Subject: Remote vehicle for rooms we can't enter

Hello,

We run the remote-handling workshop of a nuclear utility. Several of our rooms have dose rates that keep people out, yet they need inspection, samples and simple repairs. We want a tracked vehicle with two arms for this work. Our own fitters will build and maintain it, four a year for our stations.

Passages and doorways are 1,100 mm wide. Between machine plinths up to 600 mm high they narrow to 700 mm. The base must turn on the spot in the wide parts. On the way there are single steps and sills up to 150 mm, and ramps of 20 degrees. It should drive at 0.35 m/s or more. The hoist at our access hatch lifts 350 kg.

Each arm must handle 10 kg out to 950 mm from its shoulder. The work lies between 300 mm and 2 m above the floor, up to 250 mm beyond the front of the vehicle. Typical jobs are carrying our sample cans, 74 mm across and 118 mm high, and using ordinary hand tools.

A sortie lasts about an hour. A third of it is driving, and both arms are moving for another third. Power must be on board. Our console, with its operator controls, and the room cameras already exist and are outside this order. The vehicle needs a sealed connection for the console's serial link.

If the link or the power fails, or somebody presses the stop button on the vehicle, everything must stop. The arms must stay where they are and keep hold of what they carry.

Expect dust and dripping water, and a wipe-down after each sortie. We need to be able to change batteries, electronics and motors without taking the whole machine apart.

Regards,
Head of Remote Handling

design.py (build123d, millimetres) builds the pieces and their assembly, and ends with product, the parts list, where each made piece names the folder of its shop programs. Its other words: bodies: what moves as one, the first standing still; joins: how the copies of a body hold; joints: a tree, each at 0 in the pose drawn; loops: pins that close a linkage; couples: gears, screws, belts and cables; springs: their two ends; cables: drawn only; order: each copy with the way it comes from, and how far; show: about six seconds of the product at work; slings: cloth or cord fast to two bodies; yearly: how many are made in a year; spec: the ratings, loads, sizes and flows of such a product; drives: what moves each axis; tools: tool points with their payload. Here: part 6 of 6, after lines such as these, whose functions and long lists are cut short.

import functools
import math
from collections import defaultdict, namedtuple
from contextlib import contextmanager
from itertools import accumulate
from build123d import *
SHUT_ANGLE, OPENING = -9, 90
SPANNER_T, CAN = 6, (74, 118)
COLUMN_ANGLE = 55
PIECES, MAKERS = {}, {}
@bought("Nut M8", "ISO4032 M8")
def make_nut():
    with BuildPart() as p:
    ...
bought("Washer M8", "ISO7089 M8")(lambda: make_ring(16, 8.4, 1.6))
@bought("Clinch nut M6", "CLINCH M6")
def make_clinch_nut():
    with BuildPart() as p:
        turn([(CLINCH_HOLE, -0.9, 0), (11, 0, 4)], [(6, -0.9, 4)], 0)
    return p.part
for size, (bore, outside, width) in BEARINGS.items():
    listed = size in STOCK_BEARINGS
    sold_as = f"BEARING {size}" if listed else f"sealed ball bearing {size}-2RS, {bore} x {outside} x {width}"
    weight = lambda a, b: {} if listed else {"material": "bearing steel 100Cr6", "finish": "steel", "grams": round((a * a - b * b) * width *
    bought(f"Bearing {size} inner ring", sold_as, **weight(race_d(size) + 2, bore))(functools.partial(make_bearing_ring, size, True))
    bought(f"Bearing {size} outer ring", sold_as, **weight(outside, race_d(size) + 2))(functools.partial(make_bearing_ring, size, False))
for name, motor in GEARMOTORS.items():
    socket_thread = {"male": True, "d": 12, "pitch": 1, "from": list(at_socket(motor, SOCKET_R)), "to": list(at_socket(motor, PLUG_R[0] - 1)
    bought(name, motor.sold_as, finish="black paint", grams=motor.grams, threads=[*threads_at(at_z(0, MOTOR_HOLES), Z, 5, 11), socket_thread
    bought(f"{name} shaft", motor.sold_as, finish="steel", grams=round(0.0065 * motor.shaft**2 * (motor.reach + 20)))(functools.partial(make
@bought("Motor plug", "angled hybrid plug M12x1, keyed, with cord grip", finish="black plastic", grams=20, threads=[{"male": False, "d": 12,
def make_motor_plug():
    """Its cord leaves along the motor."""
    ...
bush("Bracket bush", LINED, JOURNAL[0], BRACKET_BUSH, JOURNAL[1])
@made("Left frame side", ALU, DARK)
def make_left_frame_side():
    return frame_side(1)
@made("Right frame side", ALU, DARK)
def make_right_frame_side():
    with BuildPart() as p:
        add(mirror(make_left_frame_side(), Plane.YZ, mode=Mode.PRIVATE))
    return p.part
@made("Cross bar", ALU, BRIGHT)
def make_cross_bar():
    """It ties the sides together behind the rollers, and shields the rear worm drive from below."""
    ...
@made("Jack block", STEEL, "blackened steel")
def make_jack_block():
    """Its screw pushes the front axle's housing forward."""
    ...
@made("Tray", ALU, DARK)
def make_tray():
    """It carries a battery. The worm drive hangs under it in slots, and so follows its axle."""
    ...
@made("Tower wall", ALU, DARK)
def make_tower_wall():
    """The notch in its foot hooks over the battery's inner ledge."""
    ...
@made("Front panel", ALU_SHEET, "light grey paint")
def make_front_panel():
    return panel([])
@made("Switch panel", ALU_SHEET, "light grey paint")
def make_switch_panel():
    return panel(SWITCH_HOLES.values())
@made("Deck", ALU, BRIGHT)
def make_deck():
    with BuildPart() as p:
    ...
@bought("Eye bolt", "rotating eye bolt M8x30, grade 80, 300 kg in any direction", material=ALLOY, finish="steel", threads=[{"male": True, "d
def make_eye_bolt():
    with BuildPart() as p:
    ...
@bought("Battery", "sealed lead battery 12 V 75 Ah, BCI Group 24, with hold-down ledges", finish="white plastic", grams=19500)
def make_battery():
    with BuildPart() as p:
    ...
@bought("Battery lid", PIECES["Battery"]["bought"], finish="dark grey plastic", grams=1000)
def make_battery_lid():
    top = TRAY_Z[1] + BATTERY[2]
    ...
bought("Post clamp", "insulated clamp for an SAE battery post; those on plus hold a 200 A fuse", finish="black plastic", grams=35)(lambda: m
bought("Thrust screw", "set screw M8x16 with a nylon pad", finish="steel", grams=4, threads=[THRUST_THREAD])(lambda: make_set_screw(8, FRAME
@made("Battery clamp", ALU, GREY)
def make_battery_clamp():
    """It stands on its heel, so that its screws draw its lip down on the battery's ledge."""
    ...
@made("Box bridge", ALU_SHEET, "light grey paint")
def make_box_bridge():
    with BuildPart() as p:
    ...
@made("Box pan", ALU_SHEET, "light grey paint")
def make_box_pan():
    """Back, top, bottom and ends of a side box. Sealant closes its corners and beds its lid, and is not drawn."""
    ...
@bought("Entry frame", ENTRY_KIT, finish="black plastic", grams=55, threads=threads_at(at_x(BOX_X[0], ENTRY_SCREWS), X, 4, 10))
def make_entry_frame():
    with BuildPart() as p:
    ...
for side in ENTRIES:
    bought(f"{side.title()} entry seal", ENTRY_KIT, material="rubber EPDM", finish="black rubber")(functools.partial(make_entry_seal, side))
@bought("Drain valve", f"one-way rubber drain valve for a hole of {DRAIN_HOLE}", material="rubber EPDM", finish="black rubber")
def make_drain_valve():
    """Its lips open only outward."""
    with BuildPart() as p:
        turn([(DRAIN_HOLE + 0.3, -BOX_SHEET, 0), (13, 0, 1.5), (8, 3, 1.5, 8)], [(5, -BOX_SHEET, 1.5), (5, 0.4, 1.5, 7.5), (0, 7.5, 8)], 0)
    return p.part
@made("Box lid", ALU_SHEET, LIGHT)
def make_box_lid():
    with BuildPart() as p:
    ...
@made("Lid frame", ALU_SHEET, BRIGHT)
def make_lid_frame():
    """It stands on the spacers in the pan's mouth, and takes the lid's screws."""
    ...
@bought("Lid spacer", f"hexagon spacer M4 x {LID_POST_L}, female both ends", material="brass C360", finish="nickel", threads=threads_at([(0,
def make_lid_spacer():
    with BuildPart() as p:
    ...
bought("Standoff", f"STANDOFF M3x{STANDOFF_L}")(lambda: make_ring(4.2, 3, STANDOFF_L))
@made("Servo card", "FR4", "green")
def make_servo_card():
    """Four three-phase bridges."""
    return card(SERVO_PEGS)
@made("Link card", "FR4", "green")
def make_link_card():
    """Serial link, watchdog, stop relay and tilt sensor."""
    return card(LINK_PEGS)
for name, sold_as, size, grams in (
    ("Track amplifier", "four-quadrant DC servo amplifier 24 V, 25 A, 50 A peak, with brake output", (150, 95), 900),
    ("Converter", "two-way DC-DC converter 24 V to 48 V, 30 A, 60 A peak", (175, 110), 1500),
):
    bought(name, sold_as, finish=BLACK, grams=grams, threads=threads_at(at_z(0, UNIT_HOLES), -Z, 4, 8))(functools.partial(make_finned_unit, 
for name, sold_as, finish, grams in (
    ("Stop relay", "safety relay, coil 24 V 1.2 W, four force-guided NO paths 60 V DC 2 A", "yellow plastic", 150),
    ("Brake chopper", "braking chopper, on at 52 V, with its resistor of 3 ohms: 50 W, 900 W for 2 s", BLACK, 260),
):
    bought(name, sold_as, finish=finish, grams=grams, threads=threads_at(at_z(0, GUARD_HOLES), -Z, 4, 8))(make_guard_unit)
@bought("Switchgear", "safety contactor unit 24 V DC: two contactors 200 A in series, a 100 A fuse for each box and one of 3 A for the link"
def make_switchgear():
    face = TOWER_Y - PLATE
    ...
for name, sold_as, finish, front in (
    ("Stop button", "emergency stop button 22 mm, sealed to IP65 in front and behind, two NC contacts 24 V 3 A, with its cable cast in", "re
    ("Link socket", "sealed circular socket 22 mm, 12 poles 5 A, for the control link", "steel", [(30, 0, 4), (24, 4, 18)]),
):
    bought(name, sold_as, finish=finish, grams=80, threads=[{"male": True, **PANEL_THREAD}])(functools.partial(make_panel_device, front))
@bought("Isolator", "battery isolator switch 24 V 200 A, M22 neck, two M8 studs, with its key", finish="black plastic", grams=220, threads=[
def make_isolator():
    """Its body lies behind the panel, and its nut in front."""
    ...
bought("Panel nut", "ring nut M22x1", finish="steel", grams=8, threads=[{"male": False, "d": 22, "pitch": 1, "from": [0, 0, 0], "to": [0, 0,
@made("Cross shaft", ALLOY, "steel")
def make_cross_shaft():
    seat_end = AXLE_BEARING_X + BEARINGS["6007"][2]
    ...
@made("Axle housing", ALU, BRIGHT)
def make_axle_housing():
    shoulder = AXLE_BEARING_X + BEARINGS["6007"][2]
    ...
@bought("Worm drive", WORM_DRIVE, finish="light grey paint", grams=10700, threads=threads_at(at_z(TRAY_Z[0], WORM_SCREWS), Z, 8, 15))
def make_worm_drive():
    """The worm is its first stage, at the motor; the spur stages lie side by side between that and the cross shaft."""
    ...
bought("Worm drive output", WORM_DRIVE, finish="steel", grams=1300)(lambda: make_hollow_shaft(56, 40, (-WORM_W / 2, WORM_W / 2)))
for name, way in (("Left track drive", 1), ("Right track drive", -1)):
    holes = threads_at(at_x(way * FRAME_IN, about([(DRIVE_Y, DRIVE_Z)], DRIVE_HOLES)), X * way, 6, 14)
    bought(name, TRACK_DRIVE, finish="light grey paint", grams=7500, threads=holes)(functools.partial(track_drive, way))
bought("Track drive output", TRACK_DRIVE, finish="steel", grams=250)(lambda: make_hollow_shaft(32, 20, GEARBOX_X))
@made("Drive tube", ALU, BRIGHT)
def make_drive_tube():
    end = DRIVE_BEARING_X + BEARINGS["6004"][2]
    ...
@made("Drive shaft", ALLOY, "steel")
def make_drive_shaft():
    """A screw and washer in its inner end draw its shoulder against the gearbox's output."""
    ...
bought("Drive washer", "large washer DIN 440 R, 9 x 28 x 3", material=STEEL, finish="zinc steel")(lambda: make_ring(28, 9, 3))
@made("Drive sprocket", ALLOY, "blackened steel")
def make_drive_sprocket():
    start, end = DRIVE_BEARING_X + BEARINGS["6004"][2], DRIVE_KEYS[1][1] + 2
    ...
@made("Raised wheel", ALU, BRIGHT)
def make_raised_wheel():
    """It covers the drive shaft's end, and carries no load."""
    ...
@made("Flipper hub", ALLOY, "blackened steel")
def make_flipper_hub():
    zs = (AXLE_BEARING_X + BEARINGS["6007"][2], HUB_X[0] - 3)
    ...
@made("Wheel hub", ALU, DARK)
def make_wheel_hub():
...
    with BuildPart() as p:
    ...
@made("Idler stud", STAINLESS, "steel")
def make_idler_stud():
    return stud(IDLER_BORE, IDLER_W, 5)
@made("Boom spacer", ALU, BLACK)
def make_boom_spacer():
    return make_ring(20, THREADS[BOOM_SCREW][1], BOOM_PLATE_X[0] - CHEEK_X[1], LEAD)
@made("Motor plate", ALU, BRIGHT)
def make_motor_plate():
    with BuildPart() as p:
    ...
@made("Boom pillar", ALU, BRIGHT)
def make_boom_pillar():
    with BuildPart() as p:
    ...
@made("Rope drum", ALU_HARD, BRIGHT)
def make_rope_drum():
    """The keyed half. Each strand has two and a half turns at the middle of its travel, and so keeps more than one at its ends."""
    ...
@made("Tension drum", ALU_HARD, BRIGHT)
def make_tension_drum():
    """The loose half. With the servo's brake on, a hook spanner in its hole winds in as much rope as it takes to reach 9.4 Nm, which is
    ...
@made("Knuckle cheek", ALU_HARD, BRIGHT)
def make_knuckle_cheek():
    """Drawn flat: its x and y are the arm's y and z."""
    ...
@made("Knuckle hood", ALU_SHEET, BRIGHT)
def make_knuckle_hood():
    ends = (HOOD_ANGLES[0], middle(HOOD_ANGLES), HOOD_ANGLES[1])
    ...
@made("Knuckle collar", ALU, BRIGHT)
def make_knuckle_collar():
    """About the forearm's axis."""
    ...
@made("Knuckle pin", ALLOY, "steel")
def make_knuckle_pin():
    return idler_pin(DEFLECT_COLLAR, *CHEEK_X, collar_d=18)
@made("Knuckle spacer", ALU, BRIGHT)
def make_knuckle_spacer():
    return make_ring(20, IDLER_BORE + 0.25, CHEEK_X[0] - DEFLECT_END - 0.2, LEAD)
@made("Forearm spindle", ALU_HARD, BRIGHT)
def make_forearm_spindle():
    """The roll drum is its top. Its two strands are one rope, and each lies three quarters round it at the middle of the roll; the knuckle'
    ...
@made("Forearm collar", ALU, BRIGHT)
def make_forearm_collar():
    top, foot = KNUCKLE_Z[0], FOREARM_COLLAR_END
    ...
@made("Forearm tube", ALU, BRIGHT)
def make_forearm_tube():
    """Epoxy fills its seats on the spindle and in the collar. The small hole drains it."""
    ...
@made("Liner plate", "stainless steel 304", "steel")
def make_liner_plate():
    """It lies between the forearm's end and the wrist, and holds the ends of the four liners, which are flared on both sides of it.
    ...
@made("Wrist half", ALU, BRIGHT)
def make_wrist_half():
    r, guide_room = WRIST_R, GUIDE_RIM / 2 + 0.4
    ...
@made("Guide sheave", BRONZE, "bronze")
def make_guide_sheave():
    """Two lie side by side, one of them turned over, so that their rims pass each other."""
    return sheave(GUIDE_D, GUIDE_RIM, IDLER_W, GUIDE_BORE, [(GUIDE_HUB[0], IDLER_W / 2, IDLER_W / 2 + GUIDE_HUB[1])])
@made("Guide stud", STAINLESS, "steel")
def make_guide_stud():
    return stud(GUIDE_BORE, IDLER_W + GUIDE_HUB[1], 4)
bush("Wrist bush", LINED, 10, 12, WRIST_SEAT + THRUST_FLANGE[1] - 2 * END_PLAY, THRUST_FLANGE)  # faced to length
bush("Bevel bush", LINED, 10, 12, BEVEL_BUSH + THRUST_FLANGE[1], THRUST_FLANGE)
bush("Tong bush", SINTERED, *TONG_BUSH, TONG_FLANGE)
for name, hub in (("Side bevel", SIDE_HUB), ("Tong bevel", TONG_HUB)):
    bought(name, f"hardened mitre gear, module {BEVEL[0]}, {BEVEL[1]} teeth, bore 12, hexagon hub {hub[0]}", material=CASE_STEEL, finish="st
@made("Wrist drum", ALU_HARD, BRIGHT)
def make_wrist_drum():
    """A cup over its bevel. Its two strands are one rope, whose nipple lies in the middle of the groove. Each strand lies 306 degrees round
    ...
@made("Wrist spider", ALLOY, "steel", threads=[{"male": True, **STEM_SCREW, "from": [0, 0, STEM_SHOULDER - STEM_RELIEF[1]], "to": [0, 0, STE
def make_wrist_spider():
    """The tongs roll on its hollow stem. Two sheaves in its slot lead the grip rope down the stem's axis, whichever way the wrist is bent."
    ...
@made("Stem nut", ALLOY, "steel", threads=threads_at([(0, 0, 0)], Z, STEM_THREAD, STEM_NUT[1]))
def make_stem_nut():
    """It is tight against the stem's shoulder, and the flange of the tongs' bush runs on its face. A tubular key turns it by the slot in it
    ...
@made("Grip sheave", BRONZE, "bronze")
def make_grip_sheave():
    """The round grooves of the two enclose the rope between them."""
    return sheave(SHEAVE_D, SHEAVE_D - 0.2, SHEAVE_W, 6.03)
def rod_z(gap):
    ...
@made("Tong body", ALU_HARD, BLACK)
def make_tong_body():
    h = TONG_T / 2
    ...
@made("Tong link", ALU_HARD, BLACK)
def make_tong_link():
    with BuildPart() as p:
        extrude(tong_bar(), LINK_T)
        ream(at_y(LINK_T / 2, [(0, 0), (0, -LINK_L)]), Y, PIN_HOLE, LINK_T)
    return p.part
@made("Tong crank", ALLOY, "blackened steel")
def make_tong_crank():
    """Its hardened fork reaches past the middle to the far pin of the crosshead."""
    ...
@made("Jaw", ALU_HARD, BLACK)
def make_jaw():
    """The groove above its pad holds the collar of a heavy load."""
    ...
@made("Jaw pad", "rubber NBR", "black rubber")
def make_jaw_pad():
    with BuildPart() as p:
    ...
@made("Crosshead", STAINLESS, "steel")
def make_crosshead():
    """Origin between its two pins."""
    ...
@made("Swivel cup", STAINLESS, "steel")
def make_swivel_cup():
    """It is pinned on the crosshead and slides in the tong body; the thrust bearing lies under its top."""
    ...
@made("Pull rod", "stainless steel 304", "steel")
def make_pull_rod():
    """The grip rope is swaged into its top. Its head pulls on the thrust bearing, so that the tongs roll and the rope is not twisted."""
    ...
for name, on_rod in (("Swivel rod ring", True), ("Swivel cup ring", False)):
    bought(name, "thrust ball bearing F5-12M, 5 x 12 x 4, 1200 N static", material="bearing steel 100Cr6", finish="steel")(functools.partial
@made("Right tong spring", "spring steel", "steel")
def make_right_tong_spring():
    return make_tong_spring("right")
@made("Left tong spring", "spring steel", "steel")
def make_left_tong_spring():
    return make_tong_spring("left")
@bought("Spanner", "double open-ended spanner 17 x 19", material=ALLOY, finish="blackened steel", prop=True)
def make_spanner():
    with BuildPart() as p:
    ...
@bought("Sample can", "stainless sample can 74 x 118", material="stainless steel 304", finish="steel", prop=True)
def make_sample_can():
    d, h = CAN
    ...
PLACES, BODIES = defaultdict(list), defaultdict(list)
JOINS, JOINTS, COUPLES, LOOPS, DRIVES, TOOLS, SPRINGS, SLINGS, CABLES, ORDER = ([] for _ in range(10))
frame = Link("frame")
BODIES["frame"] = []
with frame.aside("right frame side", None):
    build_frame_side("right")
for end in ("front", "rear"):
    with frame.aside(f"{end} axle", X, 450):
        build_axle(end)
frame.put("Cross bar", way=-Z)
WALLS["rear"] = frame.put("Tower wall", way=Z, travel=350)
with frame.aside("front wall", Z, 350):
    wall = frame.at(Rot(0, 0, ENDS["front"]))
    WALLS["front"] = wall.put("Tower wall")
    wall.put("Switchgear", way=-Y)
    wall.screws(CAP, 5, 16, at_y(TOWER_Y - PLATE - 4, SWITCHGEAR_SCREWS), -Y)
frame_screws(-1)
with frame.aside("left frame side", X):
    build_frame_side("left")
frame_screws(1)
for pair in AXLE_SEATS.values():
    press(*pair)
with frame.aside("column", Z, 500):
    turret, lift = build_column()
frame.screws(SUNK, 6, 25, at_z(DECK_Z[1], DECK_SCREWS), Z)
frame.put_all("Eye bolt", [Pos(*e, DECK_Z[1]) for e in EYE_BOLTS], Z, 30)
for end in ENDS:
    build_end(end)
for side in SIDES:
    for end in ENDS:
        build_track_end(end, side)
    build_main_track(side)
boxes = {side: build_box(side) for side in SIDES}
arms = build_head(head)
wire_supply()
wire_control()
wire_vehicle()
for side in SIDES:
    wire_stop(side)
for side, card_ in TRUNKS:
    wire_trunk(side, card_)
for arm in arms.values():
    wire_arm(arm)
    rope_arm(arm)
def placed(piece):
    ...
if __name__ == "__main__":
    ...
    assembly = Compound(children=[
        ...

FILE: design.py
        *placed("Fold pinion"),  # Fold pinion
        *placed("Fold bracket"),  # Fold bracket
        *placed("Front trunnion"),  # Front trunnion
        *placed("Rear trunnion"),  # Rear trunnion
        *placed("Pitch hub"),  # Pitch hub
        *placed("Hub ring"),  # Hub ring
        *placed("Pitch wheel"),  # Pitch wheel
        *placed("Pitch pinion"),  # Pitch pinion
        *placed("Pitch bracket"),  # Pitch bracket
        *placed("Roll pinion"),  # Roll pinion
        *placed("Shoulder housing"),  # Shoulder housing
        *placed("Housing plug"),  # Housing plug
        *placed("Shoulder cover"),  # Shoulder cover
        *placed("End plate"),  # End plate
        *placed("Roll bracket"),  # Roll bracket
        *placed("Roll spindle"),  # Roll spindle
        *placed("Upper arm tube"),  # Upper arm tube
        *placed("Roll wheel"),  # Roll wheel
        *placed("Tail base"),  # Tail base
        *placed("Tail plate"),  # Tail plate
        *placed("Elbow plate"),  # Elbow plate
        *placed("Elbow base"),  # Elbow base
        *placed("Bearing cap"),  # Bearing cap
        *placed("Elbow shaft"),  # Elbow shaft
        *placed("Boom shaft"),  # Boom shaft
        *placed("Shaft spacer"),  # Shaft spacer
        *placed("Idler"),  # Idler
        *placed("Wrap idler"),  # Wrap idler
        *placed("Guide pin"),  # Guide pin
        *placed("Guide spacer"),  # Guide spacer
        *placed("Boom cheek"),  # Boom cheek
        *placed("Crossing plate"),  # Crossing plate
        *placed("Idler stud"),  # Idler stud
        *placed("Boom spacer"),  # Boom spacer
        *placed("Motor plate"),  # Motor plate
        *placed("Boom pillar"),  # Boom pillar
        *placed("Rope drum"),  # Rope drum
        *placed("Tension drum"),  # Tension drum
        *placed("Knuckle cheek"),  # Knuckle cheek
        *placed("Knuckle hood"),  # Knuckle hood
        *placed("Knuckle collar"),  # Knuckle collar
        *placed("Knuckle pin"),  # Knuckle pin
        *placed("Knuckle spacer"),  # Knuckle spacer
        *placed("Forearm spindle"),  # Forearm spindle
        *placed("Forearm collar"),  # Forearm collar
        *placed("Forearm tube"),  # Forearm tube
        *placed("Liner plate"),  # Liner plate
        *placed("Wrist half"),  # Wrist half
        *placed("Guide sheave"),  # Guide sheave
        *placed("Guide stud"),  # Guide stud
        *placed("Wrist drum"),  # Wrist drum
        *placed("Wrist spider"),  # Wrist spider
        *placed("Stem nut"),  # Stem nut
        *placed("Grip sheave"),  # Grip sheave
        *placed("Tong body"),  # Tong body
        *placed("Tong link"),  # Tong link
        *placed("Tong crank"),  # Tong crank
        *placed("Jaw"),  # Jaw
        *placed("Jaw pad"),  # Jaw pad
        *placed("Crosshead"),  # Crosshead
        *placed("Swivel cup"),  # Swivel cup
        *placed("Pull rod"),  # Pull rod
        *placed("Right tong spring"),  # Right tong spring
        *placed("Left tong spring"),  # Left tong spring
        *placed("Arm plug"),  # Arm plug
        *placed("Arm servo"),  # Arm servo
        *placed("Arm servo shaft"),  # Arm servo shaft
        *placed("Band clamp"),  # Band clamp
        *placed("Battery"),  # Battery
        *placed("Battery lid"),  # Battery lid
        *placed("Bearing 3201 inner ring"),  # Bearing 3201 inner ring
        *placed("Bearing 3201 outer ring"),  # Bearing 3201 outer ring
        *placed("Bearing 6004 inner ring"),  # Bearing 6004 inner ring
        *placed("Bearing 6004 outer ring"),  # Bearing 6004 outer ring
        *placed("Bearing 6006 inner ring"),  # Bearing 6006 inner ring
        *placed("Bearing 6006 outer ring"),  # Bearing 6006 outer ring
        *placed("Bearing 6007 inner ring"),  # Bearing 6007 inner ring
        *placed("Bearing 6007 outer ring"),  # Bearing 6007 outer ring
        *placed("Bearing 6810 inner ring"),  # Bearing 6810 inner ring
        *placed("Bearing 6810 outer ring"),  # Bearing 6810 outer ring
        *placed("Bearing 6814 inner ring"),  # Bearing 6814 inner ring
        *placed("Bearing 6814 outer ring"),  # Bearing 6814 outer ring
        *placed("Bearing 6908 inner ring"),  # Bearing 6908 inner ring
        *placed("Bearing 6908 outer ring"),  # Bearing 6908 outer ring
        *placed("Bearing 7810 inner ring"),  # Bearing 7810 inner ring
        *placed("Bearing 7810 outer ring"),  # Bearing 7810 outer ring
        *placed("Bearing 7905 inner ring"),  # Bearing 7905 inner ring
        *placed("Bearing 7905 outer ring"),  # Bearing 7905 outer ring
        *placed("Bellows"),  # Bellows
        *placed("Bellows cuff"),  # Bellows cuff
        *placed("Bevel bush"),  # Bevel bush
        *placed("Bracket bush"),  # Bracket bush
        *placed("Brake chopper"),  # Brake chopper
        *placed("Button screw M3x10"),  # Button screw M3x10
        *placed("Button screw M3x25"),  # Button screw M3x25
        *placed("Button screw M3x6"),  # Button screw M3x6
        *placed("Button screw M3x8"),  # Button screw M3x8
        *placed("Button screw M4x10"),  # Button screw M4x10
        *placed("Button screw M4x16"),  # Button screw M4x16
        *placed("Button screw M4x8"),  # Button screw M4x8
        *placed("Button screw M5x8"),  # Button screw M5x8
        *placed("Button screw M6x10"),  # Button screw M6x10
        *placed("Button screw M8x20"),  # Button screw M8x20
        *placed("Button screw M8x25"),  # Button screw M8x25
        *placed("Cap screw M10x25"),  # Cap screw M10x25
        *placed("Cap screw M12x30"),  # Cap screw M12x30
        *placed("Cap screw M3x16"),  # Cap screw M3x16
        *placed("Cap screw M4x12"),  # Cap screw M4x12
        *placed("Cap screw M4x25"),  # Cap screw M4x25
        *placed("Cap screw M5x16"),  # Cap screw M5x16
        *placed("Cap screw M5x35"),  # Cap screw M5x35
        *placed("Cap screw M5x40"),  # Cap screw M5x40
        *placed("Cap screw M6x12"),  # Cap screw M6x12
        *placed("Cap screw M6x16"),  # Cap screw M6x16
        *placed("Cap screw M6x20"),  # Cap screw M6x20
        *placed("Cap screw M6x35"),  # Cap screw M6x35
        *placed("Cap screw M6x50"),  # Cap screw M6x50
        *placed("Cap screw M8x110"),  # Cap screw M8x110
        *placed("Cap screw M8x20"),  # Cap screw M8x20
        *placed("Cap screw M8x30"),  # Cap screw M8x30
        *placed("Cap screw M8x40"),  # Cap screw M8x40
        *placed("Cap screw M8x45"),  # Cap screw M8x45
        *placed("Cap screw M8x50"),  # Cap screw M8x50
        *placed("Cap screw M8x60"),  # Cap screw M8x60
        *placed("Circlip 32"),  # Circlip 32
        *placed("Clinch nut M6"),  # Clinch nut M6
        *placed("Converter"),  # Converter
        *placed("Countersunk screw M3x8"),  # Countersunk screw M3x8
        *placed("Countersunk screw M4x12"),  # Countersunk screw M4x12
        *placed("Countersunk screw M4x16"),  # Countersunk screw M4x16
        *placed("Countersunk screw M5x10"),  # Countersunk screw M5x10
        *placed("Countersunk screw M5x12"),  # Countersunk screw M5x12
        *placed("Countersunk screw M5x14"),  # Countersunk screw M5x14
        *placed("Countersunk screw M5x20"),  # Countersunk screw M5x20
        *placed("Countersunk screw M5x40"),  # Countersunk screw M5x40
        *placed("Countersunk screw M5x45"),  # Countersunk screw M5x45
        *placed("Countersunk screw M5x50"),  # Countersunk screw M5x50
        *placed("Countersunk screw M5x8"),  # Countersunk screw M5x8
        *placed("Countersunk screw M6x12"),  # Countersunk screw M6x12
        *placed("Countersunk screw M6x16"),  # Countersunk screw M6x16
        *placed("Countersunk screw M6x25"),  # Countersunk screw M6x25
        *placed("Countersunk screw M8x25"),  # Countersunk screw M8x25
        *placed("Dowel 10x24"),  # Dowel 10x24
        *placed("Dowel 10x25"),  # Dowel 10x25
        *placed("Dowel 4x20"),  # Dowel 4x20
        *placed("Dowel 4x8"),  # Dowel 4x8
        *placed("Dowel 5x16"),  # Dowel 5x16
        *placed("Dowel 6x20"),  # Dowel 6x20
        *placed("Dowel 8x24"),  # Dowel 8x24
        *placed("Drain valve"),  # Drain valve
        *placed("Drive chain"),  # Drive chain
        *placed("Drive washer"),  # Drive washer
        *placed("Elbow chain"),  # Elbow chain
        *placed("Elbow servo"),  # Elbow servo
        *placed("Elbow servo output"),  # Elbow servo output
        *placed("Entry frame"),  # Entry frame
        *placed("Eye bolt"),  # Eye bolt
        *placed("Fold motor"),  # Fold motor
        *placed("Fold motor shaft"),  # Fold motor shaft
        *placed("Front belt"),  # Front belt
        *placed("Grommet 13x12"),  # Grommet 13x12
        *placed("Grommet 13x25"),  # Grommet 13x25
        *placed("Grommet 16x12"),  # Grommet 16x12
        *placed("Grommet 18x8"),  # Grommet 18x8
        *placed("Grommet 22x5"),  # Grommet 22x5
        *placed("Grommet 41x12"),  # Grommet 41x12
        *placed("Guide bush"),  # Guide bush
        *placed("Isolator"),  # Isolator
        *placed("Key 10x8x50"),  # Key 10x8x50
        *placed("Key 12x8x60"),  # Key 12x8x60
        *placed("Key 6x6x25"),  # Key 6x6x25
        *placed("Key 6x6x40"),  # Key 6x6x40
        *placed("Key 6x6x45"),  # Key 6x6x45
        *placed("Left entry seal"),  # Left entry seal
        *placed("Left track drive"),  # Left track drive
        *placed("Lid spacer"),  # Lid spacer
        *placed("Lift locknut"),  # Lift locknut
        *placed("Lift motor"),  # Lift motor
        *placed("Lift motor shaft"),  # Lift motor shaft
        *placed("Lift nut"),  # Lift nut
        *placed("Lift screw"),  # Lift screw
        *placed("Link socket"),  # Link socket
        *placed("Main belt"),  # Main belt
        *placed("Motor plug"),  # Motor plug
        *placed("Nut M8"),  # Nut M8
        *placed("Panel nut"),  # Panel nut
        *placed("Pitch servo"),  # Pitch servo
        *placed("Pitch servo shaft"),  # Pitch servo shaft
        *placed("Post clamp"),  # Post clamp
        *placed("Rear belt"),  # Rear belt
        *placed("Right entry seal"),  # Right entry seal
        *placed("Right track drive"),  # Right track drive
        *placed("Rope servo"),  # Rope servo
        *placed("Rope servo shaft"),  # Rope servo shaft
        *placed("Sample can"),  # Sample can
        *placed("Set screw M4x6"),  # Set screw M4x6
        *placed("Set screw M6x10"),  # Set screw M6x10
        *placed("Set screw M8x10"),  # Set screw M8x10
        *placed("Side bevel"),  # Side bevel
        *placed("Slewing inner ring"),  # Slewing inner ring
        *placed("Slewing outer ring"),  # Slewing outer ring
        *placed("Spanner"),  # Spanner
        *placed("Spring pin 3x16"),  # Spring pin 3x16
        *placed("Spring pin 5x26"),  # Spring pin 5x26
        *placed("Spring pin 6x18"),  # Spring pin 6x18
        *placed("Spring pin 6x36"),  # Spring pin 6x36
        *placed("Spring pin 8x18"),  # Spring pin 8x18
        *placed("Spring pin 8x30"),  # Spring pin 8x30
        *placed("Standoff"),  # Standoff
        *placed("Stop button"),  # Stop button
        *placed("Stop relay"),  # Stop relay
        *placed("Switchgear"),  # Switchgear
        *placed("Swivel cup ring"),  # Swivel cup ring
        *placed("Swivel rod ring"),  # Swivel rod ring
        *placed("Thrust screw"),  # Thrust screw
        *placed("Tong bevel"),  # Tong bevel
        *placed("Tong bush"),  # Tong bush
        *placed("Track amplifier"),  # Track amplifier
        *placed("Track drive output"),  # Track drive output
        *placed("Turn motor"),  # Turn motor
        *placed("Turn motor shaft"),  # Turn motor shaft
        *placed("Washer M8"),  # Washer M8
        *placed("Worm drive"),  # Worm drive
        *placed("Worm drive output"),  # Worm drive output
        *placed("Wrist bush"),  # Wrist bush
    ])

TRACKS = ("right rear wheel", "left rear wheel")
SHOW = [
    ({"column lift": 170, "left shoulder pitch": 30, "left wrist pitch": -30, "right elbow": 20, "front tilt": 40, "rear tilt": 30, **dict.fromkeys(TRACKS, 120)}, 1.2),
    ({"column turn": -COLUMN_ANGLE, "left shoulder pitch": 60, "left elbow": -60, "left arm roll": 21, "right shoulder pitch": -65, "right elbow": 35, "right arm roll": 22, **dict.fromkeys(TRACKS, 300)}, 1.4),
    ({"right tong roll": 200, "right wrist pitch": 45, "right forearm roll": 40, "left forearm roll": 90, "right fold": 15, "left fold": 15, "front tilt": 75}, 1.2),
    ({"column turn": 0, "left shoulder pitch": 25, "left elbow": 0, "left arm roll": 0, "left forearm roll": 0, "right tong roll": 0, "right fold": 0, "left fold": 0, "right shoulder pitch": -25, "front tilt": 0, "rear tilt": 0}, 1.4),
    ({"column lift": 10, "left shoulder pitch": 0, "left wrist pitch": 0, "right shoulder pitch": 0, "right elbow": 0, "right arm roll": 0, "right wrist pitch": 0, "right forearm roll": 0}, 1),
    ({"left grip": round(rod_z(OPENING - 1) - rod_z(CAN[0]), 1)}, 0.3),
]
SHOW_POSES = list(accumulate((move for move, _ in SHOW), dict.__or__, initial={row["joint"]: 0 for row in DRIVES}))[1:]

product = {
    "name": "Tracked two-arm vehicle for remote inspection and intervention",
    "yearly": 4,
    "pieces": PIECES,
    "bodies": BODIES,
    "joins": JOINS,
    "joints": JOINTS,
    "loops": LOOPS,
    "couples": COUPLES,
    "springs": SPRINGS,
    "slings": SLINGS,
    "drives": DRIVES,
    "tools": TOOLS,
    # 24 V: two 12 V 75 Ah batteries in series, a 200 A fuse on each plus post -> isolator -> two contactors -> a 100 A fuse and two single
    #   cores of 25 mm2 to each side box.
    #   In each box it feeds the track amplifier (25 A, 50 A peak: track motor, brake and tachometer on one cable) and the converter.
    # 48 V: one two-way converter a box, 30 A, 60 A peak, to its servo cards. An arm that moves its rated load draws about 15 A; the link card
    #   slows the axes of a box if their sum nears the converter's rating. A card has a 20 A fuse, four three-phase bridges of 7 A (12 A peak;
    #   a brushed motor takes two of the legs), four brake outputs, a divider that reads the rail, and an RS-485 port for its four absolute encoders, which
    #   give every axis its place at switch-on. Each motor's cable carries phases, brake and encoder.
    #   Cards 1 and 2 of a box: that side's arm, each by a trunk of 21 cores up the column to an arm plug, and from there one lead each to the
    #   fold, pitch, roll and elbow motors and the four rope servos. Card 3 of the left box: both tilts, turn and lift; their limit switches
    #   lie in the motors' own leads. Each cable ends in a plug with a cord grip.
    #   Braking energy goes back to the batteries. With the contactors open, each box's chopper takes it from 52 V on: 900 W, where an arm
    #   that lowers its rated load at full speed gives 190.
    # 12 V, 5 V and 3.3 V, 0.5 A: made on each card, for its gate drivers, encoders and controller. An RS-485 bus joins the link card to the cards and amplifiers.
    # Tilt: an accelerometer and gyro on the link card give the hull's tilt, and the tilt drives' encoders the tips' angles. From 5 degrees on, with
    #   any tip above level, the link card sets the tracks' speed to zero, until the tips are down or the console sends the command that frees them.
    # Stop: the link card (right box; 24 V, 1 A from its own fuse, by the switchgear's cable) holds the coils of both contactors, and of a stop
    #   relay in each box, through the stop button's contacts and its watchdog relay. On a servo card the four brakes and the gate drivers' 12 V
    #   are fed only through a 1 A fuse and a path of that relay; the track amplifier's enable and brake likewise. If button or watchdog opens,
    #   the contactors cut the batteries, the relays cut gates and brakes whatever the 48 V rail or a controller does, and every spring brake
    #   falls in: the arms stay where they are and the tongs keep their load. The link socket leads to the console.
    "cables": CABLES,
    "order": ORDER,
    "show": [{"move": pose, "seconds": seconds} for pose, (_, seconds) in zip(SHOW_POSES, SHOW)],
    "spec": {"grams": 250000, "volts": 24},
}
